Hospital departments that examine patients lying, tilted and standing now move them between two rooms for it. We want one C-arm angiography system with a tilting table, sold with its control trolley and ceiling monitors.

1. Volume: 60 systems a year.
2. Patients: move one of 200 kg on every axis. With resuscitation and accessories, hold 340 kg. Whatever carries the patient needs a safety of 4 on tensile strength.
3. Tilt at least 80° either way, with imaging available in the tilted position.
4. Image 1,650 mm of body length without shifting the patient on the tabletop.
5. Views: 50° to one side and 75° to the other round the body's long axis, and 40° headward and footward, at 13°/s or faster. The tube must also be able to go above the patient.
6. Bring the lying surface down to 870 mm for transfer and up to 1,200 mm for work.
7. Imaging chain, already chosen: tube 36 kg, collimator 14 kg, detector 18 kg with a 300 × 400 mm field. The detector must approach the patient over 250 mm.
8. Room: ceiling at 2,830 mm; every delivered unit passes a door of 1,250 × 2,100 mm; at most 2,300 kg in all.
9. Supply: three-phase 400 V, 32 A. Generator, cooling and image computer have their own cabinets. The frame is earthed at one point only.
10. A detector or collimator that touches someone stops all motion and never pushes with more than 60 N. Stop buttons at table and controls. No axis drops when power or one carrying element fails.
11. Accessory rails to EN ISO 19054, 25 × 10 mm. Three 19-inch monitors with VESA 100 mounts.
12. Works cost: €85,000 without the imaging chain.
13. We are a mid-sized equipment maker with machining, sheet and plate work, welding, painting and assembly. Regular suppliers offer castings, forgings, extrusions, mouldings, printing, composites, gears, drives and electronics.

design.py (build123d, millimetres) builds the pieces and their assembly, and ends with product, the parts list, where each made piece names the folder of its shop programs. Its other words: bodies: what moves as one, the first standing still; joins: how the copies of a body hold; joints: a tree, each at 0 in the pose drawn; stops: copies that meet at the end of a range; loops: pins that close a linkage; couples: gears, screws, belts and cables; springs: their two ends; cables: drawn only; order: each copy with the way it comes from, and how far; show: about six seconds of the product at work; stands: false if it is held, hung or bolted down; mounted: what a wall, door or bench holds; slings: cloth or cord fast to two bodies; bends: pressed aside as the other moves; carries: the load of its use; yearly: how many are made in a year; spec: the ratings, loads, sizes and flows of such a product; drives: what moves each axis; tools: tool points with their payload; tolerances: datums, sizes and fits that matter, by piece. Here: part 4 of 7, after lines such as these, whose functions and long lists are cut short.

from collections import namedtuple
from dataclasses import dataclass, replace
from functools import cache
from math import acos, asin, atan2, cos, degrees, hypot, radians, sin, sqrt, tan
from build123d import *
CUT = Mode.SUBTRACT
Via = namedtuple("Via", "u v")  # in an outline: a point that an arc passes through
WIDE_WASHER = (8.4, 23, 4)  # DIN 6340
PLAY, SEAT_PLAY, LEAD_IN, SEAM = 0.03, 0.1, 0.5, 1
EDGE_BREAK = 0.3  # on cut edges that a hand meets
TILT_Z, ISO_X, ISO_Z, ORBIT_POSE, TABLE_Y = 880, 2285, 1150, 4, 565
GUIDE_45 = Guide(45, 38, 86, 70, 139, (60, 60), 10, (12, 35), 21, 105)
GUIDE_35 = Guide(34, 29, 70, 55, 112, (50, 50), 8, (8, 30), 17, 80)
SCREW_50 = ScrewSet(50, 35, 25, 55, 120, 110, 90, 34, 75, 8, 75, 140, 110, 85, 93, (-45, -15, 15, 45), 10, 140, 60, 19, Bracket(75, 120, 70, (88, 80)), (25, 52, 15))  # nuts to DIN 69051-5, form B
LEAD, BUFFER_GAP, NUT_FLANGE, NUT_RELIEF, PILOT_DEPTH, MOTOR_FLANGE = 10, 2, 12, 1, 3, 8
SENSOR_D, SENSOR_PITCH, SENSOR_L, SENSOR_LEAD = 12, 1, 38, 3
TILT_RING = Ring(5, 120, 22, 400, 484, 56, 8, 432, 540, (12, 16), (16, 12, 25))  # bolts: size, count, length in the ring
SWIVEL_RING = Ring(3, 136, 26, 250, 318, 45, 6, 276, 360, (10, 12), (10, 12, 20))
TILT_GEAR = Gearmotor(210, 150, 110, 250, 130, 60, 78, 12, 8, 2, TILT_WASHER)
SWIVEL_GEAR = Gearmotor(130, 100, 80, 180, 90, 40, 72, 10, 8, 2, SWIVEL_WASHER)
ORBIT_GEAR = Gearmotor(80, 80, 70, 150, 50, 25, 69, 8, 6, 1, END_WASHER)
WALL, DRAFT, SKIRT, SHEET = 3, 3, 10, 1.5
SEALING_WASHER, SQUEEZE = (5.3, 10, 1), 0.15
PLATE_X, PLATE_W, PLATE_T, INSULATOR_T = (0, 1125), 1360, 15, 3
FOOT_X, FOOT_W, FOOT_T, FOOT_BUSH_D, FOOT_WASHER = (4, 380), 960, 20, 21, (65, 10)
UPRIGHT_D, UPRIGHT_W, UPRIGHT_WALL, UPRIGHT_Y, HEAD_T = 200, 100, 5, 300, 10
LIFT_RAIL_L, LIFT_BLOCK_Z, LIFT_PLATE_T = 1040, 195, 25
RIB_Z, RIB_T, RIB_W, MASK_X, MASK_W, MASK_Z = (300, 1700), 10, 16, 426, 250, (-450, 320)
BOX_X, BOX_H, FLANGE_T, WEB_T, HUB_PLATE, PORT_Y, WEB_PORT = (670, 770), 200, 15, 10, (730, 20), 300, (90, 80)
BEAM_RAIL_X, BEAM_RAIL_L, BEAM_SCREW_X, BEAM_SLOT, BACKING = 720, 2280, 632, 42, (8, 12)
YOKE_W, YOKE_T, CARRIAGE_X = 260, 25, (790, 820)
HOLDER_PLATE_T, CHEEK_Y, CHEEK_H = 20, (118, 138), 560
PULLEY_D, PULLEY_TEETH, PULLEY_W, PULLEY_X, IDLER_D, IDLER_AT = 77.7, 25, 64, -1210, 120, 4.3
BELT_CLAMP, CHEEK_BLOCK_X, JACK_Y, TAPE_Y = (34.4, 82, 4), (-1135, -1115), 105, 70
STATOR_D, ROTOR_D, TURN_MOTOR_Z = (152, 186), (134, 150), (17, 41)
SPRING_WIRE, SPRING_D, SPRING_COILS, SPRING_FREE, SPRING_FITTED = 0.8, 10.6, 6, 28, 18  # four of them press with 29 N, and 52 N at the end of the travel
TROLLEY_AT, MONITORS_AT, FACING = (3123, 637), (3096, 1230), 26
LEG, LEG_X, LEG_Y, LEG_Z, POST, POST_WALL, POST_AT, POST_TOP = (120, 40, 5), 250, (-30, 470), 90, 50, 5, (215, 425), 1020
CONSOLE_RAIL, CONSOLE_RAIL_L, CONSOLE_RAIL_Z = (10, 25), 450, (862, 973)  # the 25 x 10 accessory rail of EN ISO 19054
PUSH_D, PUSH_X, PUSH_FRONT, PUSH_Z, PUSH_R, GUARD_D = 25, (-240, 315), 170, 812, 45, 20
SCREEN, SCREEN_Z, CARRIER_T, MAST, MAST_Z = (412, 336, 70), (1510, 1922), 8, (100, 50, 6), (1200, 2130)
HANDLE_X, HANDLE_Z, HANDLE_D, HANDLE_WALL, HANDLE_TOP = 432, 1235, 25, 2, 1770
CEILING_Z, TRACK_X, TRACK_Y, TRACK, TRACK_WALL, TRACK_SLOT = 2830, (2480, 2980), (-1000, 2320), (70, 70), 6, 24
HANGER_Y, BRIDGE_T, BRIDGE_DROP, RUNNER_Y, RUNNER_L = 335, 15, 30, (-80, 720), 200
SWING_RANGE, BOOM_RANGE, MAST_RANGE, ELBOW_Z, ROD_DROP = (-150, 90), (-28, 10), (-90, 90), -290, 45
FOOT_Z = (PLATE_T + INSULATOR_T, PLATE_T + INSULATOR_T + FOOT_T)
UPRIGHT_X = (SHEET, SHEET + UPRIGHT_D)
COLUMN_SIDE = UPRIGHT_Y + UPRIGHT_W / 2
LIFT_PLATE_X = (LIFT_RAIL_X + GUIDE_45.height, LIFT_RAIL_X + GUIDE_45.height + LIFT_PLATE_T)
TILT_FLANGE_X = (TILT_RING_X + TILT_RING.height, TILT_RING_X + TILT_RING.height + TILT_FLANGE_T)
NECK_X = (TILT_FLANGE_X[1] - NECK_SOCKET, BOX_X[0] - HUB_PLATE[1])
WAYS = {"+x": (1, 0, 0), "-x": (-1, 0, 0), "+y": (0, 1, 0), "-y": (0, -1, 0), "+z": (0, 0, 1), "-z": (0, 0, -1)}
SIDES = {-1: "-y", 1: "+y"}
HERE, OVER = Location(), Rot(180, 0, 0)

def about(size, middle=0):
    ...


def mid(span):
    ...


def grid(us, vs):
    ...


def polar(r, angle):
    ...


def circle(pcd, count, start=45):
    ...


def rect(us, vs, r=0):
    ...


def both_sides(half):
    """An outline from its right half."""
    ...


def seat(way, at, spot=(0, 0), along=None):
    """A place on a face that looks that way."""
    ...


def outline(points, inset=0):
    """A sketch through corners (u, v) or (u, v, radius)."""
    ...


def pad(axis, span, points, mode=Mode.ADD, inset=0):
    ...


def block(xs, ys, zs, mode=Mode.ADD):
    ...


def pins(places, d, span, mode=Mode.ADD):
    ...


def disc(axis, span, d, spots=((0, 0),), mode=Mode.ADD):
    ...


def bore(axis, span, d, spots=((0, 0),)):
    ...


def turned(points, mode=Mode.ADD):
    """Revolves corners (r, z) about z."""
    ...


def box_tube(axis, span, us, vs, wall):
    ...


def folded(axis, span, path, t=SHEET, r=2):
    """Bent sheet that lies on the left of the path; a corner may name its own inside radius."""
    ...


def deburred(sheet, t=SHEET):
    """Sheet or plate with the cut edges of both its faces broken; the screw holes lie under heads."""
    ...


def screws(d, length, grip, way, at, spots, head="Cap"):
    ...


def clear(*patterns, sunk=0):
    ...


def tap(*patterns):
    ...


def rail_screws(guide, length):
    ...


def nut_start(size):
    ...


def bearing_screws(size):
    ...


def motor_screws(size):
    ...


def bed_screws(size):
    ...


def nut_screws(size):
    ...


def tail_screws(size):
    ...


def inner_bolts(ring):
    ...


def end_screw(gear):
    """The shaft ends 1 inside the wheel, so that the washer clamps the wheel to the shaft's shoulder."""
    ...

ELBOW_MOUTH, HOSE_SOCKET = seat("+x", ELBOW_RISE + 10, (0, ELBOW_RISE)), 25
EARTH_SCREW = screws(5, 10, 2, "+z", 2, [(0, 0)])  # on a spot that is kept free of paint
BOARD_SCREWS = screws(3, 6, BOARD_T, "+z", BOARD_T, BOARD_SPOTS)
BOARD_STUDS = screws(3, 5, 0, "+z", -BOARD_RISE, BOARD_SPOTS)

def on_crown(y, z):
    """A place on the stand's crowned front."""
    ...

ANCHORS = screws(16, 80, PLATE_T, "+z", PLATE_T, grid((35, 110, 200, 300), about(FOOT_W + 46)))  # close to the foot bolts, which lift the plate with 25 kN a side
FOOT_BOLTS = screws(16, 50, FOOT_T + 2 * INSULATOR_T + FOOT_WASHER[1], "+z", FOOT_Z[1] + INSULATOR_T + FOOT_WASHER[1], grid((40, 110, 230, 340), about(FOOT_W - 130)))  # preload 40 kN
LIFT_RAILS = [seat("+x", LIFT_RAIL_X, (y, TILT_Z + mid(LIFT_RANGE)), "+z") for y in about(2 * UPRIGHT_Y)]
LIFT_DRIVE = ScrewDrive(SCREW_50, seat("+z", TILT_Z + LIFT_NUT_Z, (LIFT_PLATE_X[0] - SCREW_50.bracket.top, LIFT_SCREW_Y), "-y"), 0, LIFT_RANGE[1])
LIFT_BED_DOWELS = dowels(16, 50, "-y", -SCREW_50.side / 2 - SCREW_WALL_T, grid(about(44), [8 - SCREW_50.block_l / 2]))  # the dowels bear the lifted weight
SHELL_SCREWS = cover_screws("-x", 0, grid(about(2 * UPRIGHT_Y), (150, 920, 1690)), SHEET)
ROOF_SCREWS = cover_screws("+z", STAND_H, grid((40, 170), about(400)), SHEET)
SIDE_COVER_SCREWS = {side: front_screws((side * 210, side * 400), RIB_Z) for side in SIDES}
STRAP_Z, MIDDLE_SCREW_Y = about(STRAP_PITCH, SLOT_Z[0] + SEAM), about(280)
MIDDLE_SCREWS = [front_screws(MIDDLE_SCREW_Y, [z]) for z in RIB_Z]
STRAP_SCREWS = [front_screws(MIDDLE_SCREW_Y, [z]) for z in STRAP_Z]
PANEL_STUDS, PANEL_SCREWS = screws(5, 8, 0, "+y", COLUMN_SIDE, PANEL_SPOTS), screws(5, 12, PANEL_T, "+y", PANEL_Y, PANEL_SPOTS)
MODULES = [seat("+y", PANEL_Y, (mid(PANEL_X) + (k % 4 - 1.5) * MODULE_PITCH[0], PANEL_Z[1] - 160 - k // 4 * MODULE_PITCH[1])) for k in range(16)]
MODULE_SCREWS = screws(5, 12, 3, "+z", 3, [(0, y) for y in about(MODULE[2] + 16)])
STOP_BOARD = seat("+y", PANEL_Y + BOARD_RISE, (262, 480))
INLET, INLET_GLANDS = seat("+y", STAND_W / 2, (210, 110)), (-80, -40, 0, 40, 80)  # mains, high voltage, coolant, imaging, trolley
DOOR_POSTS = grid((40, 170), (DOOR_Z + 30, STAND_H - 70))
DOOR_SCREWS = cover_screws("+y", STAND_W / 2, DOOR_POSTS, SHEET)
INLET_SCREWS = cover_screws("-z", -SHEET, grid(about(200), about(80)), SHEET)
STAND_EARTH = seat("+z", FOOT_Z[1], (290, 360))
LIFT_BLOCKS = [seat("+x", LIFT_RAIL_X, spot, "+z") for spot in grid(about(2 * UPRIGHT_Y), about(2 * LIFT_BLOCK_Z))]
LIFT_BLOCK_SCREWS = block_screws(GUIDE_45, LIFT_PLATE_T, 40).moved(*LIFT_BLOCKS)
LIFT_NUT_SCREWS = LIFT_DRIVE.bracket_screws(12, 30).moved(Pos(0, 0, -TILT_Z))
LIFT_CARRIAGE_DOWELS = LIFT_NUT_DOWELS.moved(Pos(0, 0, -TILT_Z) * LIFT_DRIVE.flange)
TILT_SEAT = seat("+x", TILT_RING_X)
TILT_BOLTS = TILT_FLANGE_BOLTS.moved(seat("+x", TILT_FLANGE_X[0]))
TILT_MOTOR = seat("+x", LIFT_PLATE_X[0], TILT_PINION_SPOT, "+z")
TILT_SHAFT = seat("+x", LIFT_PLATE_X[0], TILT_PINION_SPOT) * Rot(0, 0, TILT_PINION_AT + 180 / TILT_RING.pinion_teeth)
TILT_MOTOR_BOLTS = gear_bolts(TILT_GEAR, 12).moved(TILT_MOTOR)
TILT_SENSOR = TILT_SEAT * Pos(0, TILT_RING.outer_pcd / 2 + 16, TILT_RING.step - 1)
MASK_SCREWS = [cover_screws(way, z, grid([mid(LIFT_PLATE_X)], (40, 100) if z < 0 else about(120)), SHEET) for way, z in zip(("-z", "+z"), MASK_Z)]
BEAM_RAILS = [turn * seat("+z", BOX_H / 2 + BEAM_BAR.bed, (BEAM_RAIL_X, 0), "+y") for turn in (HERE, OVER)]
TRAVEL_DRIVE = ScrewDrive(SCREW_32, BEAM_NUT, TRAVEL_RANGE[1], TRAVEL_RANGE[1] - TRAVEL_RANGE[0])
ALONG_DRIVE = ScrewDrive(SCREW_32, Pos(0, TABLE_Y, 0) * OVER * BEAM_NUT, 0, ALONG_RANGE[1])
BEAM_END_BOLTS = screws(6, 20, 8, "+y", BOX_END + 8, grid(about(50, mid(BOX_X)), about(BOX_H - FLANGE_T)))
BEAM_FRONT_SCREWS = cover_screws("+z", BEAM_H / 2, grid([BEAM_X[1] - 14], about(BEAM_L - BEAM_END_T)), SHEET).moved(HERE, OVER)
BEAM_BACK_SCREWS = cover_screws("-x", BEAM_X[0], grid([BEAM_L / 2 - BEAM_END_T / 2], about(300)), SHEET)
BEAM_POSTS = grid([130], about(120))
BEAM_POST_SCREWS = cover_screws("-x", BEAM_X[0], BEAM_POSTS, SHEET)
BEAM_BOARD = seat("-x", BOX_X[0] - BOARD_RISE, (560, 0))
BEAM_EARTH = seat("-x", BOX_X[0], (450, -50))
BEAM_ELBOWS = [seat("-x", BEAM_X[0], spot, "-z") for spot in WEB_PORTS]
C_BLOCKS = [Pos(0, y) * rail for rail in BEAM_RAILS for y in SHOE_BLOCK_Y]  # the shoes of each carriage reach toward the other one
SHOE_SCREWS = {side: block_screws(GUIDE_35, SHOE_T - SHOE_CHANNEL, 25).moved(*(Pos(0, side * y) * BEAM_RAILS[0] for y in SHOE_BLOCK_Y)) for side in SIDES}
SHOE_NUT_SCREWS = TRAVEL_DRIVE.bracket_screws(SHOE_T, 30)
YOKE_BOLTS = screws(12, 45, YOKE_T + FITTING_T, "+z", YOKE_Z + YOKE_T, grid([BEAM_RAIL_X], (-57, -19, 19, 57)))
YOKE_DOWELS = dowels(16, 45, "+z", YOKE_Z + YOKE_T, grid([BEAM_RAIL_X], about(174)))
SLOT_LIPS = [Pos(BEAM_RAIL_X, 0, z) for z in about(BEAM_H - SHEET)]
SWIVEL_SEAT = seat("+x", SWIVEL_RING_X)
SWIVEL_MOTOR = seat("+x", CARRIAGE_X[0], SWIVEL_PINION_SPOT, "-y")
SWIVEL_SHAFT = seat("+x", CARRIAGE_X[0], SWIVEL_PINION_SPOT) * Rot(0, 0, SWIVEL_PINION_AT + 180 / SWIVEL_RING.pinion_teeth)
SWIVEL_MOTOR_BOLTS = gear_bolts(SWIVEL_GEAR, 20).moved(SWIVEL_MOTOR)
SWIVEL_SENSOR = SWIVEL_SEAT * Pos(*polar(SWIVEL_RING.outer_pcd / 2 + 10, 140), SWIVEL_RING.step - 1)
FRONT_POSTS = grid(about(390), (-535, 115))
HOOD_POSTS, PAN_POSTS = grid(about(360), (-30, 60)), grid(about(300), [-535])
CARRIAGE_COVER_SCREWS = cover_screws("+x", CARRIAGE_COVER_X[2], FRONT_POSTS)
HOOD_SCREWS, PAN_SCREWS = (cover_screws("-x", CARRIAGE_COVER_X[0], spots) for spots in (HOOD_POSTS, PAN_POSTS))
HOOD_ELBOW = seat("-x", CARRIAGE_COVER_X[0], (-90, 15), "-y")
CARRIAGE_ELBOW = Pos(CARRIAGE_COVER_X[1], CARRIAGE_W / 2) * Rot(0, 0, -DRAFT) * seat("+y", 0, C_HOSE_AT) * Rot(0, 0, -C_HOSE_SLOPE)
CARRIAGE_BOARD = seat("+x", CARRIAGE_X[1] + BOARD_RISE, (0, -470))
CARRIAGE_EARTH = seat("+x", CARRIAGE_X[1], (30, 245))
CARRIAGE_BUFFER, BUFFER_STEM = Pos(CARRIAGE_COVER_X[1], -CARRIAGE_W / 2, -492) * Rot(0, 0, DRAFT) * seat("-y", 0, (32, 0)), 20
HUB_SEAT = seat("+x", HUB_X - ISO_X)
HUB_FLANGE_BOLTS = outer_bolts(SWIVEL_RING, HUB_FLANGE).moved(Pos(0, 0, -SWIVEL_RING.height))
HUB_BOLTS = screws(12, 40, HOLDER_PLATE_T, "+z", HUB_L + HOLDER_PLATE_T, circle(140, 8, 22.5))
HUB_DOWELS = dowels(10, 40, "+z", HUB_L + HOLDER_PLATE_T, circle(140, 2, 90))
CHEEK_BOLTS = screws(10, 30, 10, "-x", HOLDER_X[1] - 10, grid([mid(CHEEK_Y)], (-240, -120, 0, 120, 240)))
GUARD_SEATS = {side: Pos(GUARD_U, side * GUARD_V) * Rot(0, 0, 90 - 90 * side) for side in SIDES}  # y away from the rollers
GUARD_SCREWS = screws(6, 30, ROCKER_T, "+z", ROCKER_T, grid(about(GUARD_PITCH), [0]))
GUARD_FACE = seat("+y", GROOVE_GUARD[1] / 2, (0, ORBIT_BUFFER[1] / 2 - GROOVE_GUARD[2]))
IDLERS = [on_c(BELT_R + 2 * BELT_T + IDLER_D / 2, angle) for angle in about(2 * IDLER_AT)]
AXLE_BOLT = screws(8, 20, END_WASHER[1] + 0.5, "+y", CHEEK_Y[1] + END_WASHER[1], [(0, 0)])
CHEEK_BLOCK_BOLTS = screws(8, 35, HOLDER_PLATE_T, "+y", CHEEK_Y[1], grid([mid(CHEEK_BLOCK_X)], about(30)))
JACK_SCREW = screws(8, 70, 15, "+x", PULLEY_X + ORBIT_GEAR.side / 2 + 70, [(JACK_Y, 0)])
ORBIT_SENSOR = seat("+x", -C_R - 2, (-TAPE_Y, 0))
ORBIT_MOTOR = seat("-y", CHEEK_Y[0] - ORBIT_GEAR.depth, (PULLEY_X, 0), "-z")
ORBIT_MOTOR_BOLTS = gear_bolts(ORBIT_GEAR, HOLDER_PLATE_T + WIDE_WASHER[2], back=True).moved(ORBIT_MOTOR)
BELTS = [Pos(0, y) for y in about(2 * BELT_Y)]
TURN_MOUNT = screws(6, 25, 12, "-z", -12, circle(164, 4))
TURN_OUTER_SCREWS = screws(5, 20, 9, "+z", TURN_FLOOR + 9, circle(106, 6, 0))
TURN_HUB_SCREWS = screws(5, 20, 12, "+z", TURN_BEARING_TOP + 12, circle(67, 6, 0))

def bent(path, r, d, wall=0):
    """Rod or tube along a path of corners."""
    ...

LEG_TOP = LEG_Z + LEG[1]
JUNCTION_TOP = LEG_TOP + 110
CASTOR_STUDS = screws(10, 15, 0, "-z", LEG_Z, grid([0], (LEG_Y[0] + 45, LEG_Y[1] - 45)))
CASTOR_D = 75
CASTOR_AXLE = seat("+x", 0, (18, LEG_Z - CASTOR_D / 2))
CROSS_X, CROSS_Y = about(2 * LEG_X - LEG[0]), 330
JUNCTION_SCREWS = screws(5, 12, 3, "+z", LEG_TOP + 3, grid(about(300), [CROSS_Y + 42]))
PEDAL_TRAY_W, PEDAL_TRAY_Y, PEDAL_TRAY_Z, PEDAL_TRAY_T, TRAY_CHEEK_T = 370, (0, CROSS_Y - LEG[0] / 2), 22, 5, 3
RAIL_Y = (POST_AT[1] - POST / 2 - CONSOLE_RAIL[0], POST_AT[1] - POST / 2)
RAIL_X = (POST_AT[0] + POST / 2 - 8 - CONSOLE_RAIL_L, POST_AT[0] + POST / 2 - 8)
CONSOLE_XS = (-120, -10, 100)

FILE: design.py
CONSOLE_SCREW = screws(6, 25, CONSOLE_RAIL[0], "+y", CONSOLE_RAIL[0], grid(about(60), [0]))
CONSOLES = [[Pos(x, RAIL_Y[0], z) for x in CONSOLE_XS] for z in CONSOLE_RAIL_Z]
TOUCH_SCREWS = CONSOLE_SCREW.moved(*[Pos(x - CONSOLE_XS[1], 0) for x in CONSOLE_XS])
MODULE_SEAT = seat("-y", -170, (0, -10))
SOCKET_BOX = seat("-x", POST_AT[0] - POST / 2, (POST_AT[1], 640))
SOCKET_SCREWS = screws(5, 12, 5, "+z", 5, grid([0], about(46)))
PUSH_PATH = [(x, y, PUSH_Z) for x, y in [(POST_AT[0] - POST / 2, POST_AT[1]), (PUSH_X[0], POST_AT[1]), *grid(PUSH_X, [PUSH_FRONT]), (PUSH_X[1], POST_AT[1]), (POST_AT[0] + POST / 2, POST_AT[1])]]
MODULE_GLAND, FLOOR_GLAND = seat("-z", -35, (0, -40)), Pos(130, CROSS_Y - 25, JUNCTION_TOP)
JUNCTION_GLANDS = [Pos(x, CROSS_Y + 20, JUNCTION_TOP) for x in (100, 120, 140, 165, 40)]


def make_trolley_leg():
    with BuildPart() as part:
        box_tube("y", LEG_Y, about(LEG[0]), (LEG_Z, LEG_TOP), LEG[2])
        tap(CASTOR_STUDS)
    return part.part


def make_leg_plug():
    with BuildPart() as part:
        section = rect(*map(about, LEG[:2]), 1.5 * LEG[2])
        pad("z", (0, 8), section)
        pad("z", (-15, 0), section, inset=LEG[2])
    return part.part


def make_castor():
    with BuildPart() as part:
        disc("z", (-CASTOR_STUDS.length, 0), CASTOR_STUDS.d)
        disc("z", (0, 14), 44)
        pad("x", about(14 - 2 * PLAY), [(-20, 14), (20, 14), (45, 60, 10), (0, 70, 10)])
        pins([CASTOR_AXLE], 8 + 2 * PLAY, about(14), CUT)
    return part.part


def make_castor_wheel():
    with BuildPart() as part:
        disc("z", about(36), 8)
        for z in about(36):
            disc("z", about(22, z), CASTOR_D)
    return part.part


def make_trolley_cross():
    with BuildPart() as part:
        box_tube("x", CROSS_X, about(LEG[0], CROSS_Y), (LEG_Z, LEG_TOP), LEG[2])
        tap(JUNCTION_SCREWS)
    return part.part


def make_trolley_post():
    with BuildPart() as part:
        box_tube("z", (LEG_TOP, POST_TOP), about(POST, POST_AT[0]), about(POST, POST_AT[1]), POST_WALL)
        tap(SOCKET_SCREWS.moved(SOCKET_BOX))
    return part.part


def make_socket_box():
    with BuildPart() as part:
        pad("z", (0, 60), rect(about(POST), about(70), 6))
        clear(SOCKET_SCREWS, sunk=60)
    return part.part


def make_hand_switch():
    """Its holster plugs the top of the post."""
    with BuildPart() as part:
        section = rect(about(POST), about(POST), 1.5 * POST_WALL)
        pad("z", (-20, 0), section, inset=POST_WALL)
        pad("z", (0, 8), rect((-POST / 2, POST + 25), about(POST), 6))
        with Locations((POST + 5, 0, -20)):
            Cylinder(13, 130)
        disc("z", (45, 55), 16, [(POST + 5, 0)])
    return part.part


def make_console_rail():
    with BuildPart() as part:
        block(RAIL_X, RAIL_Y, about(CONSOLE_RAIL[1]))
        clear(CONSOLE_SCREW.moved(*[Pos(x, RAIL_Y[0]) for x in CONSOLE_XS]))
    return part.part


def make_push_handle():
    with BuildPart() as part:
        bent(PUSH_PATH, PUSH_R, PUSH_D, HANDLE_WALL)
    return part.part


def make_junction_box():
    with BuildPart() as part:
        pad("z", (LEG_TOP, JUNCTION_TOP), rect(about(370), (CROSS_Y - 58, CROSS_Y + 30), 6))
        block(about(330), (CROSS_Y, CROSS_Y + 52), (LEG_TOP, LEG_TOP + JUNCTION_SCREWS.grip))
        pins(JUNCTION_GLANDS, 12, (-10, 0), CUT)
        pins([FLOOR_GLAND], 40, (-10, 0), CUT)
        clear(JUNCTION_SCREWS)
    return part.part

def pedal_tray_sheet():
    with BuildPart() as part:
        folded("x", about(PEDAL_TRAY_W), [(PEDAL_TRAY_Y[0], PEDAL_TRAY_Z + 30), (PEDAL_TRAY_Y[0], PEDAL_TRAY_Z), (PEDAL_TRAY_Y[1], PEDAL_TRAY_Z), (PEDAL_TRAY_Y[1], LEG_TOP - 8)], PEDAL_TRAY_T, 8)
    return part.part


def make_pedal_tray():
    return deburred(pedal_tray_sheet(), PEDAL_TRAY_T)


def make_tray_cheek():
    with BuildPart() as part:
        front, back = PEDAL_TRAY_Y
        pad("x", about(TRAY_CHEEK_T), [(front, PEDAL_TRAY_Z, 12), (back, PEDAL_TRAY_Z, 12), (back, LEG_TOP - 8, 3), (front, PEDAL_TRAY_Z + 30, 5)])
    return part.part


def make_foot_switch():
    with BuildPart() as part:
        pad("z", (0, 16), rect(about(330), about(220), 15))
        for x in (-96, 0, 96):
            pad("x", about(84, x), [(-70, 16), (95, 16), (95, 60, 8), (-70, 30, 5)])
        bent([(-152, -90, 16), (-152, -90, 180), (152, -90, 180), (152, -90, 16)], 85, 14)  # carrying hoop
    return part.part


def make_joystick_module():
    with BuildPart() as part:
        pad("x", about(106), [(0, -35, 4), (0, 45, 6), (-170, 18, 8), (-170, -35, 8)])
        disc("z", (15, 45), 12, [(0, -140)])
        with Locations((0, -140, 52)):
            Sphere(15)
        disc("z", (15, 36), 16, grid(about(60), [-90]))
        pins([MODULE_SEAT], 22, (-20, 0), CUT)
        pins([MODULE_GLAND], 12, (-10, 0), CUT)
        tap(CONSOLE_SCREW)
    return part.part


TOUCH_SLOPE = Pos(0, -65, 35) * Rot(40, 0, 0)


def make_touch_console():
    with BuildPart() as part:
        pad("x", about(350), rect((-125, 0), (-35, 90), 8))
        split(bisect_by=Plane(TOUCH_SLOPE), keep=Keep.BOTTOM)
        disc("z", (40, 135), 22, [(150, -22)])
        disc("y", (-137, -125), 16, grid(about(270), [-24]))  # knobs of its rail clamps
        disc("x", (-190, -175), 24, [(-50, 0)])
        tap(TOUCH_SCREWS)
    return part.part


def make_touch_screen():
    with BuildPart() as part:
        pad("z", (0, 2), rect(about(220, -20), about(100), 4))
    return part.part


# ======== Monitors: origin on the floor under the middle of the screens, y to their back
MAST_Y = (SCREEN[2] + CARRIER_T, SCREEN[2] + CARRIER_T + MAST[1])
SCREENS = [*(Pos(x, 0, SCREEN_Z[0]) for x in about(SCREEN[0] + 2)), Pos(0, 0, SCREEN_Z[1])]
VESA_SCREWS = screws(4, 12, 3.5, "+y", SCREEN[2] + 3.5, grid(about(100), about(100)))  # VESA 100
CARRIER_SCREWS = screws(6, 16, CARRIER_T, "-y", SCREEN[2], grid(about(50), (1310, 1715, 2105)), "Button")
MAST_PORTS = [z - 100 for z in SCREEN_Z]
MAST_EARTH = seat("+y", MAST_Y[1], (0, MAST_PORTS[1] + 45))
MAST_BOLTS = screws(8, 20, 10, "-z", MAST_Z[1], grid(about(130), about(60, mid(MAST_Y))))
MONITOR_FRAME = Pos(*MONITORS_AT) * Rot(0, 0, FACING)
HANGER = Pos(mid(TRACK_X), HANGER_Y, CEILING_Z - TRACK[1] - BRIDGE_DROP)
HANGER_BOLTS = screws(10, 30, BRIDGE_T, "+z", 0, circle(180, 6))
TRACKS = [Pos(x, 0, CEILING_Z) for x in TRACK_X]
RUNNERS = [Pos(x - mid(TRACK_X), y) for x, y in grid(TRACK_X, RUNNER_Y)]
RUNNER_BOLTS = screws(8, 30, BRIDGE_T, "-z", -BRIDGE_T, grid([0], about(60)))
TRACK_IN = TRACK[0] / 2 - TRACK_WALL
TRACK_SECTION = both_sides([(TRACK[0] / 2, 0), (TRACK[0] / 2, -TRACK[1]), (TRACK_SLOT / 2, -TRACK[1]), (TRACK_SLOT / 2, TRACK_WALL - TRACK[1]), (TRACK_IN, TRACK_WALL - TRACK[1]), (TRACK_IN, -TRACK_WALL)])
TRACK_STOPS, TRACK_STOP_L = [Pos(0, y, -42) * Rot(0, 0, 90 + 90 * side) for side, y in zip(SIDES, TRACK_Y)], 70
MONITOR_RANGE = [end - side * (TRACK_STOP_L + RUNNER_L / 2) - HANGER_Y - y for side, end, y in zip(SIDES, TRACK_Y, RUNNER_Y)]
TRACK_STOP_BOLTS = screws(8, 20, TRACK_WALL, "+x", TRACK[0] / 2, grid((16, 38), [0]))
PARK_SPOT = (TRACK_Y[1] - TRACK_STOP_L - 30, TRACK_WALL + 25 - TRACK[1])  # the middle of the carriage's leading wheel, when it stands against the foot stops
PARK_SENSOR, PARK_NUT = seat("+x", 1 - TRACK_IN, PARK_SPOT), seat("-x", -TRACK[0] / 2, PARK_SPOT)
TRACK_ANCHORS = screws(10, 60, 6, "-z", -6, grid([0], (TRACK_Y[0] + 150, mid(TRACK_Y) + 300, TRACK_Y[1] - 150)))
RECEIVER_PORT_Z = HANDLE_Z + 30
RECEIVER_SCREWS = screws(5, 25, 18, "-y", MAST_Y[0] - 18, grid(about(60), [RECEIVER_PORT_Z]))
GUARD_PATH = [(x, y, SCREEN_Z[1] - SCREEN[1] / 2 - 12) for x, y in both_sides([(MAST[0] / 2, mid(MAST_Y)), (232, mid(MAST_Y)), (232, -20)])]
HANDLE_PATH = [(x, MAST_Y[0] - HANDLE_D / 2, z) for x, z in ((-HANDLE_X, HANDLE_TOP), (-HANDLE_X, HANDLE_Z), (HANDLE_X, HANDLE_Z), (HANDLE_X, HANDLE_TOP))]


def make_ceiling_track():
    with BuildPart() as part:
        pad("y", TRACK_Y, TRACK_SECTION)
        clear(TRACK_ANCHORS, TRACK_STOP_BOLTS.moved(*TRACK_STOPS))
        pins([PARK_SENSOR], SENSOR_D, (-20, 1), CUT)  # used in the track of the guided runners
    return part.part


def make_track_stop():
    """It is bolted to one wall of the track, and its plate caps the track's end."""
    with BuildPart() as part:
        block((4 - TRACK_IN, TRACK_IN), (0, TRACK_STOP_L - 20), about(30))
        block(about(TRACK[0]), (-4, 0), about(TRACK[1], -TRACK_STOPS[0].position.Z - TRACK[1] / 2))
        disc("y", (0, TRACK_STOP_L), 25)  # rubber buffer
        tap(TRACK_STOP_BOLTS)
    return part.part


def make_track_runner(guided):
    with BuildPart() as part:
        block(about(16), about(RUNNER_L), (0, BRIDGE_DROP + 42))
        for d, z in ((50, BRIDGE_DROP + TRACK_WALL + 25), (26, BRIDGE_DROP - 13.3)):
            spots = grid(about(RUNNER_L - 60), [z])
            disc("x", about(40), 12, spots)
            for x in about(38):
                disc("x", about(12, x), d, spots)
        if guided:  # side rollers in the slot of one track; in the other the runners float 4 each way
            disc("z", (BRIDGE_DROP, BRIDGE_DROP + TRACK_WALL), TRACK_SLOT - 1, grid([0], about(70)))
        tap(RUNNER_BOLTS)
    return part.part


def make_ceiling_bridge():
    with BuildPart() as part:
        ys = [y + side * (RUNNER_L / 2 + 10) for side, y in zip(SIDES, RUNNER_Y)]
        pad("z", (-BRIDGE_T, 0), rect(about(TRACK_X[1] - TRACK_X[0] + TRACK[0]), ys, 30))
        bore("z", (-BRIDGE_T, 0), 80)
        clear(HANGER_BOLTS, RUNNER_BOLTS.moved(*RUNNERS))
    return part.part


# The spring arm: origin on the ceiling bridge, x toward the mast. Its spring and brakes are inside it
MAST_TOP = (HANGER.inverse() * MONITOR_FRAME * Pos(0, mid(MAST_Y), MAST_Z[1] + MAST_BOLTS.grip)).position
ARM_FRAME, REACH = HANGER * Rot(0, 0, degrees(atan2(MAST_TOP.Y, MAST_TOP.X))), hypot(MAST_TOP.X, MAST_TOP.Y)
ELBOW, WRIST = Pos(0, 0, ELBOW_Z), Pos(REACH, 0, MAST_TOP.Z + 115)
SWING_SEAT, MAST_SEAT = ELBOW * Pos(0, 0, 120), WRIST * Pos(0, 0, -101)
BOOM_W, BOOM_R, BOOM_SLOPE = 120, 75, degrees(atan2(WRIST.position.Z - ELBOW_Z, REACH))
PIVOT_BOLTS = MAST_BOLTS.moved(ARM_FRAME.inverse() * MONITOR_FRAME)


def arm_pins(*places, drop=0):
    return [place * seat("-y", 0, (0, -drop)) for place in places]


def journal(place):
    """It hangs by its collar, and has a stop pin beside it."""
    pins([place], 60, (0, 20))
    pins([place], 76, (12, 20))
    pins([place * Pos(60, 0)], 12, (0, 8))


def journal_seat(place, span):
    pins([place], 60 + 2 * PLAY, (0, 20), CUT)
    pins([place], 76 + 2 * PLAY, (12, 20 + PLAY), CUT)
    with BuildSketch(Plane(place), mode=Mode.PRIVATE) as groove:
        with BuildLine(mode=Mode.PRIVATE) as middle:
            CenterArc((0, 0), 60, span[0], span[1] - span[0])
        SlotArc(middle.wire(), 12 + PLAY)
    extrude(groove.sketch, amount=9, dir=WAYS["+z"], mode=CUT)


def knuckle(place, toward):
    """A round housing, whose mouth stops the boom at both ends of its range."""
    with BuildPart(mode=Mode.PRIVATE) as housing:
        pins(arm_pins(place), 200, about(150))
        fillet(housing.edges().filter_by(GeomType.CIRCLE), 14)
    add(housing.part)
    low, high, r = toward + BOOM_RANGE[0], toward + BOOM_RANGE[1], BOOM_R + PLAY
    lips = [tuple(Vector(polar(r, a + turn)) + Vector(polar(200, a)))[:2] for a, turn in ((low, -90), (high, 90))]
    mouth = outline([polar(r, low - 90), *lips, polar(r, high + 90), Via(*polar(r, toward + 180))])
    extrude(Plane(*arm_pins(place)) * mouth, amount=BOOM_W / 2 + PLAY, both=True, mode=CUT)
    pins(arm_pins(place), 30, about(BOOM_W + 2))
    pins(arm_pins(place, drop=ROD_DROP), 12, about(BOOM_W + 2))


def make_arm_column():
    with BuildPart() as part:
        disc("z", (SWING_SEAT.position.Z + 1, -BRIDGE_T), 250)
        journal_seat(SWING_SEAT, SWING_RANGE)
        tap(HANGER_BOLTS.moved(ARM_FRAME.inverse() * HANGER))
    return part.part


def make_arm_turret():
    with BuildPart() as part:
        turned([(0, SWING_SEAT.position.Z), (125, SWING_SEAT.position.Z), (125, ELBOW_Z + 50, 30), (0, ELBOW_Z + 50)])
        knuckle(ELBOW, BOOM_SLOPE)
        journal(SWING_SEAT)
    return part.part


def arm_link(width, height, drop, mode=Mode.ADD):
    with BuildSketch(Plane.XZ, mode=Mode.PRIVATE) as side:
        SlotCenterPoint((REACH / 2, (ELBOW_Z + WRIST.position.Z) / 2 - drop), (0, ELBOW_Z - drop), height)
    extrude(side.sketch, amount=width / 2, both=True, mode=mode)


def make_arm_boom():
    with BuildPart() as part:
        arm_link(BOOM_W, 2 * BOOM_R, 0)
        fillet([edge for face in part.faces().filter_by(Plane.XZ) for edge in face.edges()], 16)
        arm_link(24, 2 * BOOM_R - 20, 0, CUT)
        pins(arm_pins(ELBOW, WRIST), 30 + 2 * PLAY, about(BOOM_W), CUT)
        for place in arm_pins(ELBOW, WRIST):  # the rod's pins pass through here
            extrude(Plane(place) * outline(rect((-18, 32), (-ROD_DROP - 9, 15 - ROD_DROP), 6)), amount=BOOM_W, both=True, mode=CUT)
    return part.part


def make_arm_rod():
    with BuildPart() as part:
        arm_link(24 - 2 * PLAY, 24, ROD_DROP)
        pins(arm_pins(ELBOW, WRIST, drop=ROD_DROP), 12 + 2 * PLAY, about(BOOM_W), CUT)
    return part.part


def make_arm_head():
    with BuildPart() as part:
        pins([MAST_SEAT], 170, (1, 36))
        knuckle(WRIST, BOOM_SLOPE + 180)
        journal_seat(MAST_SEAT, MAST_RANGE)
    return part.part


def make_arm_pivot():
    with BuildPart() as part:
        pins([MAST_SEAT], 170, (MAST_TOP.Z - MAST_SEAT.position.Z, 0))
        journal(MAST_SEAT)
        tap(PIVOT_BOLTS)
    return part.part


def make_monitor_mast():
    with BuildPart() as part:
        box_tube("z", MAST_Z, about(MAST[0]), MAST_Y, MAST[2])
        chamfer(part.faces().sort_by(Axis.Z)[0].edges(), EDGE_BREAK)
        tap(CARRIER_SCREWS, RECEIVER_SCREWS, EARTH_SCREW.moved(MAST_EARTH))
        bore("y", (mid(MAST_Y), MAST_Y[1]), 30, grid([0], MAST_PORTS))
        bore("y", (MAST_Y[0], mid(MAST_Y)), 14, [(0, RECEIVER_PORT_Z)])
    return part.part


def make_mast_flange():
    with BuildPart() as part:
        span = (MAST_Z[1], MAST_Z[1] + MAST_BOLTS.grip)
        disc("z", span, 170, [(0, mid(MAST_Y))])
        bore("z", span, 36, [(0, mid(MAST_Y))])
        clear(MAST_BOLTS)
    return part.part


def monitor_carrier(points):
    with BuildPart() as part:
        pad("y", (SCREEN[2], MAST_Y[0]), points)
        clear(CARRIER_SCREWS)
        clear(VESA_SCREWS.moved(*SCREENS), sunk=6)
    return part.part


def make_twin_carrier():
    low, high = about(140, SCREEN_Z[0])
    return monitor_carrier(both_sides([(60, 1290, 5), (60, low, 10), (280, low, 10), (280, high, 10), (60, high, 10), (60, 1728, 5)]))


def make_top_carrier():
    return monitor_carrier(rect(about(130), (SCREEN_Z[1] - 70, MAST_Z[1] - 10), 5))


def make_monitor():
    with BuildPart() as part:
        pad("y", (0, 35), rect(*map(about, SCREEN[:2]), 6))
        pad("y", (35, SCREEN[2]), rect(*map(about, SCREEN[:2]), 60), inset=40)
        block(about(376), (0, 2), about(301), CUT)
        tap(VESA_SCREWS)
    return part.part


def make_monitor_handle():
    with BuildPart() as part:
        bent(HANDLE_PATH, 2 * HANDLE_D, HANDLE_D, HANDLE_WALL)
        bore("y", about(HANDLE_D, MAST_Y[0] - HANDLE_D), 8.5, [(0, HANDLE_Z)])  # for the lamps' leads
    return part.part


def make_monitor_guard():
    with BuildPart() as part:
        bent(GUARD_PATH, PUSH_R, GUARD_D, HANDLE_WALL)
    return part.part


def make_remote_receiver():
    """It lies over the handle, on the foot of the mast."""
    with BuildPart() as part:
        pad("y", (0, MAST_Y[0]), rect(about(146), (MAST_Z[0] - 10, 1288), 22))
        fillet(part.faces().sort_by(Axis.Y)[0].edges(), 14)
        block(about(200), (MAST_Y[0] - HANDLE_D - 1, MAST_Y[0]), about(HANDLE_D + 2, HANDLE_Z), CUT)
        clear(RECEIVER_SCREWS, sunk=MAST_Y[0])
        bore("y", (0, 2), 14, grid(about(62), [MAST_Z[0] + 11]))  # lenses
    return part.part


def make_warning_lamp():
    with BuildPart() as part:
        spigot = HANDLE_D / 2 - HANDLE_WALL - 0.15
        turned([(0, -15), (spigot, -15), (spigot, 0), (15, 0), (15, 26, 8), (0, 26)])
    return part.part


# ======== Where each copy goes, in the order of assembly
PLACES, BODIES, JOINS, SPRINGS = {}, {}, [], []


def last(piece):
    return f"{piece}-{len(PLACES[piece])}"


@dataclass(frozen=True)
class Link:
    """A body, and the frame in which its copies are placed."""

    body: str
    frame: Location

    def at(self, place, body=None):
        return Link(body or self.body, self.frame * place)

    def move(self, names, way, travel):
        toward = (self.frame * Pos(WAYS[way])).position - self.frame.position
        return {"put": names, "from": [round(v, 6) for v in toward], "travel": travel}

    def fit(self, piece, way, travel, *places, **joined):
        """A step that puts a copy at each place; weld="Post-1" and the like join each of them to those copies."""
        names = []
        for place in places or [HERE]:
            PLACES.setdefault(piece, []).append(self.frame * place)
            names.append(last(piece))
        BODIES.setdefault(self.body, []).extend(names)
        for how, others in joined.items():
            JOINS.extend([name, other, how] for name in names for other in ([others] if isinstance(others, str) else others))
        return self.move(names, way, travel)

    def fit_each(self, piece, way, travel, places, **joined):
        """Each copy comes that way in its own frame; those that come alike share a step."""
        steps = {}
        for place in places:
            step = self.at(place).fit(piece, way, travel, **joined)
            steps.setdefault(tuple(step["from"]), {**step, "put": []})["put"].extend(step["put"])
        return list(steps.values())

    def screw(self, *patterns):
        return [step for p in patterns for step in self.fit_each(f"{p.head} screw M{p.d}x{p.length}", "+z", p.length + p.d + 5, p.seats)]

    def dowel(self, pattern, into):
        return self.fit_each(f"Dowel {pattern.d}x{pattern.length}", "+z", pattern.length + 5, [place * Pos(0, 0, -pattern.length) for place in pattern.seats], press=into)

    def screw_sealed(self, pattern):
        """On sealing washers, where a cover is wiped down or splashed."""
        return self.fit_each("Sealing washer", "+z", 10, pattern.seats) + self.screw(replace(pattern, seats=[place * Pos(0, 0, SEALING_WASHER[2] - SQUEEZE) for place in pattern.seats]))

    def then(self, step, *moves):
        """Adds further moves, counted from the place outward."""
        return {"put": step["put"], "path": [[round(v * leg["travel"], 3) for v in leg["from"]] for leg in (step, *(self.move([], *move) for move in moves))]}

    def aside(self, name, way, travel, steps, *moves):
        put = self.move(["@" + name], way, travel)
        return [{"group": name, "steps": steps}, self.then(put, *moves) if moves else put]


def together(*steps):
    return {**steps[0], "put": [name for step in steps for name in step["put"]]}


STAND = Link("stand", HERE)
LIFT = Link("lift carriage", Pos(0, 0, TILT_Z))
BEAM = Link("beam", LIFT.frame)
CARRIAGE = Link("c carriage", Pos(0, 0, ISO_Z))
HOLDER = Link("holder", Pos(ISO_X, 0, ISO_Z))
ARC = Link("c arm", HOLDER.frame * Rot(0, ORBIT_POSE, 0))
SLIDE, PANEL, COLLIMATOR = (Link(body, ARC.frame) for body in ("detector slide", "detector", "collimator"))
FACE, CAP = (Link(body, ARC.frame) for body in ("detector guard", "collimator guard"))
TABLE_CARRIAGE, TABLE_ARM, TABLE = (Link(body, Pos(0, TABLE_Y, TILT_Z)) for body in ("table carriage", "table arm", "table"))
FOOTREST, CLAMPS, LATCH_BODIES = TABLE.at(HERE, "footrest"), ("Footrest clamp inner", "Footrest clamp outer"), ("inner latch", "outer latch")
TROLLEY = STAND.at(Pos(*TROLLEY_AT) * Rot(0, 0, FACING))
MONITORS, CEILING = Link("monitors", MONITOR_FRAME), Link("ceiling carriage", HANGER)
ARM_PARTS = {f"Spring arm {part}": Link(body, ARM_FRAME) for part, body in (("column", CEILING.body), ("turret", "turret"), ("boom", "boom"), ("rod", "rod"), ("head", "arm head"), ("pivot", MONITORS.body))}
ARM_COLUMN, TURRET, BOOM, ROD, ARM_HEAD, ARM_PIVOT = ARM_PARTS.values()
SCREW_AXES = {}


def screw_drive(axis, drive, bed, moved, screw, motor, *moves):
    """Screw, nut, bearings, coupling and motor are built up on the bench and bolted to the bed as one."""
    size = drive.size
    fixed, rotor, nut = bed.at(drive.head), bed.at(drive.head, axis + " screw"), bed.at(drive.flange, moved)
    tail, back = Pos(0, 0, drive.length), Pos(0, 0, -size.block_l)

    def named(piece):
        return "Lift " + piece.lower() if size is SCREW_50 else piece

    steps = [
        rotor.fit(screw, "+y", 100),
        near := rotor.fit(named("Buffer"), "-z", 130, Pos(0, 0, nut_start(size) - size.buffer_l), press=last(screw)),
        together(rotor.fit(named("Thrust bearing inner"), "-z", 100), fixed.fit(named("Thrust bearing outer"), "-z", 100)),
        rotor.fit(named("Locknut"), "-z", 70),
        rotor.fit(named("Coupling"), "-z", 50),
        fixed.fit(named("Drive block"), "-z", 120),
        *fixed.screw(bearing_screws(size)),
        together(fixed.fit(motor, "-z", 60, back), rotor.fit(motor + " shaft", "-z", 60, back)),
        *fixed.screw(motor_screws(size).moved(back)),
        *nut.aside(axis + " nut", "+z", drive.length + 30, [nut.fit(named("Ball nut"), "+z", 50), nut.fit(named("Nut bracket"), "+z", 150), *nut.screw(nut_screws(size))]),
        far := rotor.fit(named("Buffer"), "+z", 50, tail * Pos(0, 0, -BUFFER_GAP - size.buffer_l), press=last(screw)),
        together(rotor.fit(named("Tail bearing inner"), "+z", 30, tail, press=last(screw)), fixed.fit(named("Tail bearing outer"), "+z", 30, tail)),  # journal k5, drawn nominal
        fixed.fit(named("Tail block"), "+z", 30, tail),
    ]
    SCREW_AXES[axis] = (fixed, last(screw), last(named("Ball nut")), last(motor), last(motor + " shaft"), near["put"] + far["put"])
    return [
        *bed.fit_each("Limit sensor", "+z", 50, drive.sensors),
        *bed.fit_each("Sensor lock nut", "+z", 20, [place * Pos(0, 0, size.nut_d / 2 + 7 - size.side / 2) for place in drive.sensors]),
        *fixed.aside(axis + " drive", "+y", 30 if moves else 150, steps, *moves),
        *fixed.screw(bed_screws(size), tail_screws(size).moved(tail)),
    ]


def rails(link, piece, guide, length, places):
    return [*link.fit_each(piece, "+z", 60, places), *link.screw(rail_screws(guide, length).moved(*places))]


def blocks(link, piece, way, travel, places):
    """Threaded on from the end of their rails, the farthest first."""
    return [link.fit(piece, way, travel, place) for place in sorted(places, key=lambda p: p.position.dot(Vector(WAYS[way])))]


def groove_guard(rocker):
    """On the end of the rocker that looks out of the holder."""
    link = max(map(rocker.at, GUARD_SEATS.values()), key=lambda end: abs(end.frame.position.Z - ISO_Z))
    return [link.fit("Groove guard", "-z", 30), *link.screw(GUARD_SCREWS), link.fit("Orbit buffer", "+y", 30, GUARD_FACE, glue=last("Groove guard"))]


def shoe(link, name, driven):
    plate = "Driven shoe" if driven else "Shoe"
    return [
        *link.aside(name, "+z", 80, [link.fit(plate, "+z", 50), link.fit("Shoe rib", "+z", 50, weld=last(plate))]),
        *link.screw(SHOE_SCREWS[1 if driven else -1], *[SHOE_NUT_SCREWS] * driven),
    ]


def yoke_bolts(link, way):
    """The fork has gone on with room to spare; strips fill that, and the dowel holes are reamed once the carriage is square."""
    upper, lower = (f"Yoke-{len(PLACES['Yoke']) - k}" for k in (1, 0))
    return [
        link.fit("Fitting strip", way, 1500, HERE, OVER),
        *link.screw(YOKE_BOLTS),
        link.then(*link.screw(YOKE_BOLTS.moved(OVER)), ("-z", 50), ("-x", 150), (way, 1800)),
        *link.dowel(YOKE_DOWELS, upper),
        link.then(*link.dowel(YOKE_DOWELS.moved(OVER), lower), ("-z", 50), ("-x", 150), (way, 1800)),
    ]


def elbow(link, place, wall):
    return [link.at(place).fit("Hose elbow", "+z", 30), link.at(place).fit("Elbow nut", "-z", 20, Pos(0, 0, -wall))]


def earth(link, place):
    return [link.at(place).fit("Earth lug", "+z", 10), *link.screw(EARTH_SCREW.moved(place))]


def board(link, piece, place):
    on = link.at(place)
    return [on.fit("Spacer M3x10", "+z", 20, *BOARD_STUDS.seats), on.fit(piece, "+z", 30), *on.screw(BOARD_SCREWS)]


def turn_unit(name, fixed, turning):
    return fixed.aside(name, "+z", 60, [
        fixed.fit("Turn housing", "+z", 50),
        fixed.fit("Turn stator", "+z", 50, Pos(0, 0, TURN_MOTOR_Z[0]), glue=last("Turn housing")),
        together(fixed.fit("Turn bearing outer", "+z", 50), turning.fit("Turn bearing inner", "+z", 50)),
        *fixed.screw(TURN_OUTER_SCREWS),
        *turning.aside(name + " rotor", "+z", 50, [turning.fit("Turn hub", "+z", 50), turning.fit("Turn rotor", "-z", 40, Pos(0, 0, TURN_MOTOR_Z[0]), glue=last("Turn hub"))]),
        *turning.screw(TURN_HUB_SCREWS),
    ]) + fixed.screw(TURN_MOUNT)


def axles(spots):
    places = [Pos(x, 0, z) for x, z in spots]
    return [
        HOLDER.fit("Holder axle", "+y", 300, *(seat("+y", 0, spot) for spot in spots)),
        *HOLDER.fit_each("End washer", "+z", 20, [seat(way, side * CHEEK_Y[1], spot) for spot in spots for side, way in SIDES.items()]),
        *HOLDER.screw(AXLE_BOLT.moved(HERE, OVER).moved(*places)),
    ]


def guard_switches(link, cover, places):
    steps = []
    for place in places:
        steps += [
            together(link.at(place).fit("Guard switch", "+z", 60), cover.at(place).fit("Guard plunger", "+z", 60)),
            link.at(place).fit("Guard spring", "+z", 30, Pos(0, 0, -SPRING_FITTED)),
        ]
        foot, head = (list((link.frame * place * Pos(0, 0, z)).position) for z in (-SPRING_FITTED, 0))
        SPRINGS.append({"copy": last("Guard spring"), "from": [link.body, foot], "to": [cover.body, head]})
    return steps


def halves(link, piece, patterns):
    return [link.fit(piece + " head", "-y", 200), link.fit(piece + " foot", "+y", 200), *link.screw(*patterns.values())]


ON_BEAM = LIFT.at(HERE, CARRIAGE.body)
# Cap screws are of class 8.8 or better. All but the cover screws get threadlocker. Dowel holes are reamed through both pieces.
ORDER = [
    STAND.fit("Floor plate", "+z", 50),
    STAND.fit("Floor anchor", "+z", 40, *ANCHORS.seats),
    STAND.fit("Insulating plate", "+z", 50, HERE, Pos(0, 0, PLATE_T + FOOT_Z[0]) * OVER),
    *STAND.aside("column", "+z", 100, [  # MAG fillet welds, here and in all steel frames
        STAND.fit("Column foot", "+z", 50),
        STAND.fit("Head upright", "+z", 50, weld="Column foot-1"),
        STAND.fit("Foot upright", "+z", 50, weld="Column foot-1"),
        STAND.fit("Column head", "+z", 50, weld=["Head upright-1", "Foot upright-1"]),
        STAND.fit("Screw wall", "+x", 300, weld=["Head upright-1", "Column foot-1"]),
        *(STAND.fit("Lift rail bar", "+x", 50, place, weld=upright) for place, upright in zip(LIFT_RAILS, ("Head upright-1", "Foot upright-1"))),
        *(STAND.fit("Column gusset", "+x", 200, Pos(UPRIGHT_X[1], side * UPRIGHT_Y, FOOT_Z[1]), weld=[upright, "Column foot-1"]) for side, upright in zip(SIDES, ("Head upright-1", "Foot upright-1"))),
        *(STAND.fit("Cover rib", "+x", 300, *(Pos(0, 0, z) * turn for z in RIB_Z), weld=upright) for turn, upright in zip((OVER, HERE), ("Head upright-1", "Foot upright-1"))),
        STAND.fit("Door post", "+y", 50, *(seat("+y", COLUMN_SIDE, spot) for spot in DOOR_POSTS), weld="Foot upright-1"),
        *rails(STAND, "Lift rail", GUIDE_45, LIFT_RAIL_L, LIFT_RAILS),
        *screw_drive("lift", LIFT_DRIVE, STAND, LIFT.body, "Lift screw", "Lift motor", ("+z", 220), ("+y", 400)),
        *STAND.dowel(LIFT_BED_DOWELS.moved(LIFT_DRIVE.head), "Screw wall-1"),  # reamed from the open back, once the screw is true to the rails
        *STAND.aside("stand shell", "-x", 500, [STAND.fit("Stand shell", "-x", 50), STAND.fit("Inlet", "+y", 50, INLET), *STAND.screw(INLET_SCREWS.moved(INLET))]),
        *STAND.screw(SHELL_SCREWS),
    ]),
    *(STAND.fit(piece, "+z", 30, *(place * Pos(0, 0, -depth) for place in FOOT_BOLTS.seats))
      for piece, depth in (("Insulating bush", FOOT_BOLTS.grip - INSULATOR_T), ("Insulating washer", FOOT_WASHER[1] + INSULATOR_T), ("Foot washer", FOOT_WASHER[1]))),
    *STAND.screw(FOOT_BOLTS),
    *earth(STAND, STAND_EARTH),
    *blocks(LIFT, "Guide block 45", "+z", 1250, LIFT_BLOCKS),
    STAND.fit("Spacer M5x15", "+y", 20, *PANEL_STUDS.seats),
    STAND.fit("Electrics panel", "+y", 150),
    *STAND.screw(PANEL_SCREWS),
    STAND.fit("Servo amplifier", "+y", 50, *MODULES[:11]),
    STAND.fit("Motion controller", "+y", 50, MODULES[11]),
    STAND.fit("Contactor", "+y", 50, *MODULES[12:14]),
    STAND.fit("Power supply", "+y", 50, MODULES[14]),
    STAND.fit("Safety controller", "+y", 50, MODULES[15]),
    *STAND.screw(MODULE_SCREWS.moved(*MODULES)),
    *board(STAND, "Stop board", STOP_BOARD),

    *LIFT.aside("lift carriage", "+x", 400, [
        LIFT.fit("Lift carriage", "+x", 50),
        together(LIFT.fit("Tilt motor", "-x", 100, TILT_MOTOR), LIFT.at(TILT_SHAFT, "tilt pinion").fit("Tilt motor shaft", "-z", 100)),
        *LIFT.screw(TILT_MOTOR_BOLTS),
        LIFT.fit("Ring read head", "+x", 50, TILT_SENSOR),
        LIFT.fit("Sensor lock nut", "-x", 20, seat("-x", LIFT_PLATE_X[0], tuple(TILT_SENSOR.position)[1:])),
    ]),
    *LIFT.screw(LIFT_BLOCK_SCREWS, LIFT_NUT_SCREWS),
    *LIFT.dowel(LIFT_CARRIAGE_DOWELS, "Lift carriage-1"),
    together(LIFT.fit("Tilt ring inner", "+x", 200, TILT_SEAT), BEAM.fit("Tilt ring gear", "+x", 200, TILT_SEAT)),
    *LIFT.screw(inner_bolts(TILT_RING).moved(TILT_SEAT)),
    LIFT.at(TILT_SHAFT, "tilt pinion").fit("Tilt pinion", "+z", 150, Pos(0, 0, TILT_GEAR.shoulder)),
    LIFT.at(TILT_SHAFT, "tilt pinion").fit("Tilt washer", "+z", 100, Pos(0, 0, TILT_GEAR.shaft_l + 1)),
    *LIFT.at(TILT_SHAFT, "tilt pinion").screw(end_screw(TILT_GEAR)),

    *BEAM.aside("beam", "+x", 300, [
        BEAM.fit("Lower flange", "+z", 50),
        BEAM.fit("Beam web", "+z", 50, Pos(BOX_X[0], 0), Pos(BOX_X[1] - WEB_T - 8, 0), weld="Lower flange-1"),
        BEAM.fit("Upper flange", "+z", 50, weld=["Beam web-1", "Beam web-2"]),
        BEAM.fit("Beam rail bar", "+z", 50, BEAM_RAILS[0], weld="Upper flange-1"),
        BEAM.fit("Beam rail bar", "-z", 50, BEAM_RAILS[1], weld="Lower flange-1"),
        BEAM.fit("Hub plate", "-x", 100, weld=["Beam web-1", "Upper flange-1", "Lower flange-1"]),
        BEAM.fit("Web doubler", "+x", 100, Pos(BOX_X[1] - 8, 0), weld="Beam web-2"),  # fillet of 5 throat all round
        BEAM.fit("Tilt neck", "-x", 100, weld="Hub plate-1"),  # fillet of 10 throat
        BEAM.fit("Beam post", "-x", 100, *(turn * seat("-x", BOX_X[0] - HUB_PLATE[1], spot) for turn in (HERE, OVER) for spot in BEAM_POSTS), weld="Hub plate-1"),
        BEAM.fit("Tilt flange", "-x", 50, seat("+x", TILT_FLANGE_X[0]), weld="Tilt neck-1"),  # fillets of 8 throat, in the socket and outside; the beam is stress-relieved, then milled
        BEAM.fit("Cable clamp", "-x", 50, seat("-x", NECK_X[0]), press="Tilt neck-1"),
        *board(BEAM, "Sensor board", BEAM_BOARD),
        *earth(BEAM, BEAM_EARTH),
    ]),
    # The driver passes over and under the bare beam, and through the ports of its webs
    *(BEAM.then(*BEAM.screw(replace(TILT_BOLTS, seats=[place for place in TILT_BOLTS.seats if (place.position.Y > 1) == (side > 0)])), (way, 1300)) for side, way in SIDES.items()),
    *rails(BEAM, "Beam rail", GUIDE_35, BEAM_RAIL_L, BEAM_RAILS),
    *(step for link, turn in ((ON_BEAM, HERE), (TABLE_CARRIAGE, OVER)) for step in blocks(link, "Guide block 35", "+y", 1300, [turn * place for place in C_BLOCKS])),
    *screw_drive("c travel", TRAVEL_DRIVE, BEAM, CARRIAGE.body, "C travel screw", "Travel motor"),
    *screw_drive("table travel", ALONG_DRIVE, BEAM, TABLE_CARRIAGE.body, "Table travel screw", "Table travel motor"),
    *shoe(ON_BEAM, "upper c shoe", True), *shoe(ON_BEAM.at(OVER), "lower c shoe", False),
    *shoe(TABLE_CARRIAGE, "upper table shoe", False), *shoe(TABLE_CARRIAGE.at(OVER), "lower table shoe", True),
    *BEAM.fit_each("Beam end", "+y", 50, (HERE, OVER)),
    *BEAM.screw(BEAM_END_BOLTS.moved(HERE, OVER)),
    *BEAM.aside("beam back head", "-x", 60, [BEAM.fit("Beam back cover", "-x", 50, OVER), *elbow(BEAM, BEAM_ELBOWS[0], SHEET)], ("-y", 1200)),
    *BEAM.aside("beam back foot", "-x", 60, [BEAM.fit("Beam back cover", "-x", 50), *elbow(BEAM, BEAM_ELBOWS[1], SHEET)], ("+y", 1200)),
    BEAM.at(BEAM_ELBOWS[1] * ELBOW_MOUTH).fit("Hose reducer", "+z", 30, press=last("Hose elbow")),
    {**BEAM.fit("Slot lip", "+x", 10, *(place * Rot(0, 180, 0) for place in SLOT_LIPS), glue=["Beam back cover-1", "Beam back cover-2"]), "in_place": "threaded"},
    BEAM.fit("Cover backing", "+x", 20, Pos(BOX_X[1], 0, (BOX_H - FLANGE_T) / 2), glue="Upper flange-1"),
    BEAM.fit("Cover backing", "+x", 20, Pos(BOX_X[1], 0, (FLANGE_T - BOX_H) / 2), glue="Lower flange-1"),
    *BEAM.aside("beam front", "+x", 100, [BEAM.fit("Beam front cover", "+x", 50), BEAM.fit("Slot lip", "-x", 30, *SLOT_LIPS, glue="Beam front cover-1")]),
    *BEAM.screw(BEAM_BACK_SCREWS.moved(HERE, OVER), BEAM_POST_SCREWS.moved(HERE, OVER), BEAM_FRONT_SCREWS),
    LIFT.fit("Upper mask", "+z", 350),
    *LIFT.aside("lower mask", "-z", 90, [LIFT.fit("Lower mask", "+x", 50), LIFT.fit("Mask bracket", "-x", 50, weld="Lower mask-1")], ("+x", 150), ("+y", 900)),  # spot welds
    LIFT.then(*LIFT.screw(MASK_SCREWS[0]), ("-z", 170), ("+x", 900)),
    *LIFT.screw(MASK_SCREWS[1]),

    {**STAND.at(HERE, LIFT.body).fit("Slot blind", "+x", 50, glue=["Cover rib-2", "Cover rib-4", "Upper mask-1"]), "in_place": "threaded"},  # hook-and-loop strips at both ends

    STAND.fit("Service door", "+y", 50),
    STAND.fit("Stand roof", "+z", 50),
    *STAND.screw(DOOR_SCREWS, ROOF_SCREWS),
    STAND.fit("Stand lower cover", "+x", 100),
    *(STAND.then(STAND.fit("Cover strap", "-x", 5, on_crown(y, mid(STRAP_Z))), (way, 700)) for y, way in zip(MIDDLE_SCREW_Y, SIDES.values())),
    *STAND.screw_sealed(STRAP_SCREWS[0]),
    STAND.fit("Stand slot cover", "+z", 1100),
    STAND.then(STAND.fit("Stand head cover", "+x", 40), ("-y", 1100)),
    STAND.then(STAND.fit("Stand foot cover", "+x", 40), ("+y", 1100)),
    *STAND.screw_sealed(MIDDLE_SCREWS[0]),
    *STAND.screw(MIDDLE_SCREWS[1], STRAP_SCREWS[1], *SIDE_COVER_SCREWS.values()),

    *CARRIAGE.aside("c carriage", "+x", 300, [
        CARRIAGE.fit("Carriage plate", "+x", 50),
        ON_BEAM.fit("Yoke", "-x", 50, HERE, OVER, weld="Carriage plate-1"),
        CARRIAGE.fit("Front post", "+x", 50, *(seat("+x", CARRIAGE_X[1], spot) for spot in FRONT_POSTS), weld="Carriage plate-1"),
        CARRIAGE.fit("Back post", "-x", 150, *(seat("-x", CARRIAGE_X[0], spot) for spot in HOOD_POSTS + PAN_POSTS), weld="Carriage plate-1"),
    ]),
    *yoke_bolts(ON_BEAM, "-y"),
    together(CARRIAGE.fit("Swivel motor", "-x", 100, SWIVEL_MOTOR), CARRIAGE.at(SWIVEL_SHAFT, "swivel pinion").fit("Swivel motor shaft", "-z", 100)),
    *CARRIAGE.screw(SWIVEL_MOTOR_BOLTS),
    CARRIAGE.fit("Ring read head", "+x", 50, SWIVEL_SENSOR),
    CARRIAGE.fit("Sensor lock nut", "-x", 20, seat("-x", CARRIAGE_X[0], tuple(SWIVEL_SENSOR.position)[1:])),
    together(CARRIAGE.fit("Swivel ring inner", "+x", 200, SWIVEL_SEAT), CARRIAGE.at(SWIVEL_SEAT, HOLDER.body).fit("Swivel ring gear", "+z", 200)),
    *CARRIAGE.screw(inner_bolts(SWIVEL_RING).moved(SWIVEL_SEAT)),
    CARRIAGE.at(SWIVEL_SHAFT, "swivel pinion").fit("Swivel pinion", "+z", 150, Pos(0, 0, SWIVEL_GEAR.shoulder)),
    CARRIAGE.at(SWIVEL_SHAFT, "swivel pinion").fit("Swivel washer", "+z", 100, Pos(0, 0, SWIVEL_GEAR.shaft_l + 1)),
    *CARRIAGE.at(SWIVEL_SHAFT, "swivel pinion").screw(end_screw(SWIVEL_GEAR)),
    *board(CARRIAGE, "Sensor board", CARRIAGE_BOARD),
    *earth(CARRIAGE, CARRIAGE_EARTH),
    HOLDER.fit("Swivel hub", "+x", 150, HUB_SEAT),
    *HOLDER.screw(HUB_FLANGE_BOLTS.moved(HUB_SEAT)),
    *CARRIAGE.aside("carriage cover", "+x", 250, [CARRIAGE.fit("Carriage cover", "+x", 50), *elbow(CARRIAGE, CARRIAGE_ELBOW, WALL)]),
    *CARRIAGE.aside("carriage hood", "-x", 50, [CARRIAGE.fit("Carriage hood", "-x", 50), *elbow(CARRIAGE, HOOD_ELBOW, WALL)]),
    CARRIAGE.fit("Carriage pan", "-z", 150),
    *CARRIAGE.screw(CARRIAGE_COVER_SCREWS, HOOD_SCREWS),
    *CARRIAGE.screw_sealed(PAN_SCREWS),
    CARRIAGE.at(CARRIAGE_BUFFER).fit("Carriage buffer", "+z", 20, press="Carriage cover-1"),

    *HOLDER.aside("holder", "+x", 100, [
        HOLDER.fit("Holder base", "+x", 50),
        HOLDER.fit("Holder cheek", "+x", 50, HERE, OVER),
        *HOLDER.screw(CHEEK_BOLTS.moved(HERE, OVER)),
    ]),
    *HOLDER.screw(HUB_BOLTS.moved(HUB_SEAT)),
    *HOLDER.dowel(HUB_DOWELS.moved(HUB_SEAT), "Swivel hub-1"),
    *HOLDER.aside("orbit drive", "+x", 250, [
        together(HOLDER.fit("Orbit motor", "+x", 50, ORBIT_MOTOR), HOLDER.at(ORBIT_MOTOR, "orbit pulley").fit("Orbit motor shaft", "+z", 50)),
        HOLDER.at(ORBIT_MOTOR, "orbit pulley").fit("Orbit pulley", "+z", 70, Pos(0, 0, ORBIT_GEAR.shaft_l + 1 - PULLEY_W)),
        HOLDER.at(ORBIT_MOTOR, "orbit pulley").fit("End washer", "+z", 20, Pos(0, 0, ORBIT_GEAR.shaft_l + 1)),
        *HOLDER.at(ORBIT_MOTOR, "orbit pulley").screw(end_screw(ORBIT_GEAR)),
    ]),
    HOLDER.fit("Wide washer", "+y", 20, *(place * Pos(0, 0, -WIDE_WASHER[2]) for place in ORBIT_MOTOR_BOLTS.seats)),
    *HOLDER.screw(ORBIT_MOTOR_BOLTS),
    HOLDER.fit("Cheek block", "+x", 100, HERE, OVER),
    *HOLDER.screw(CHEEK_BLOCK_BOLTS.moved(HERE, OVER)),
    HOLDER.fit("Jack nut", "+x", 20, seat("+x", CHEEK_BLOCK_X[1], (JACK_Y, 0))),
    HOLDER.fit("Jack screw", "+x", JACK_SCREW.length + 10, *JACK_SCREW.seats),
    HOLDER.fit("Ring read head", "+x", 50, ORBIT_SENSOR),
    HOLDER.fit("Sensor lock nut", "+x", 30, seat("+x", CHEEK_BLOCK_X[1], (-TAPE_Y, 0))),
    HOLDER.fit("Idler", "+x", 200, *(seat("+y", -PULLEY_W / 2, spot) for spot in IDLERS)),  # they turn on their own bearings
    HOLDER.fit("Idler spacer", "+x", 200, *(seat(way, side * PULLEY_W / 2, spot) for spot in IDLERS for side, way in SIDES.items())),
    *axles(IDLERS),
    {**HOLDER.fit("Belt loop", "+x", 100, *BELTS), "in_place": "threaded"},
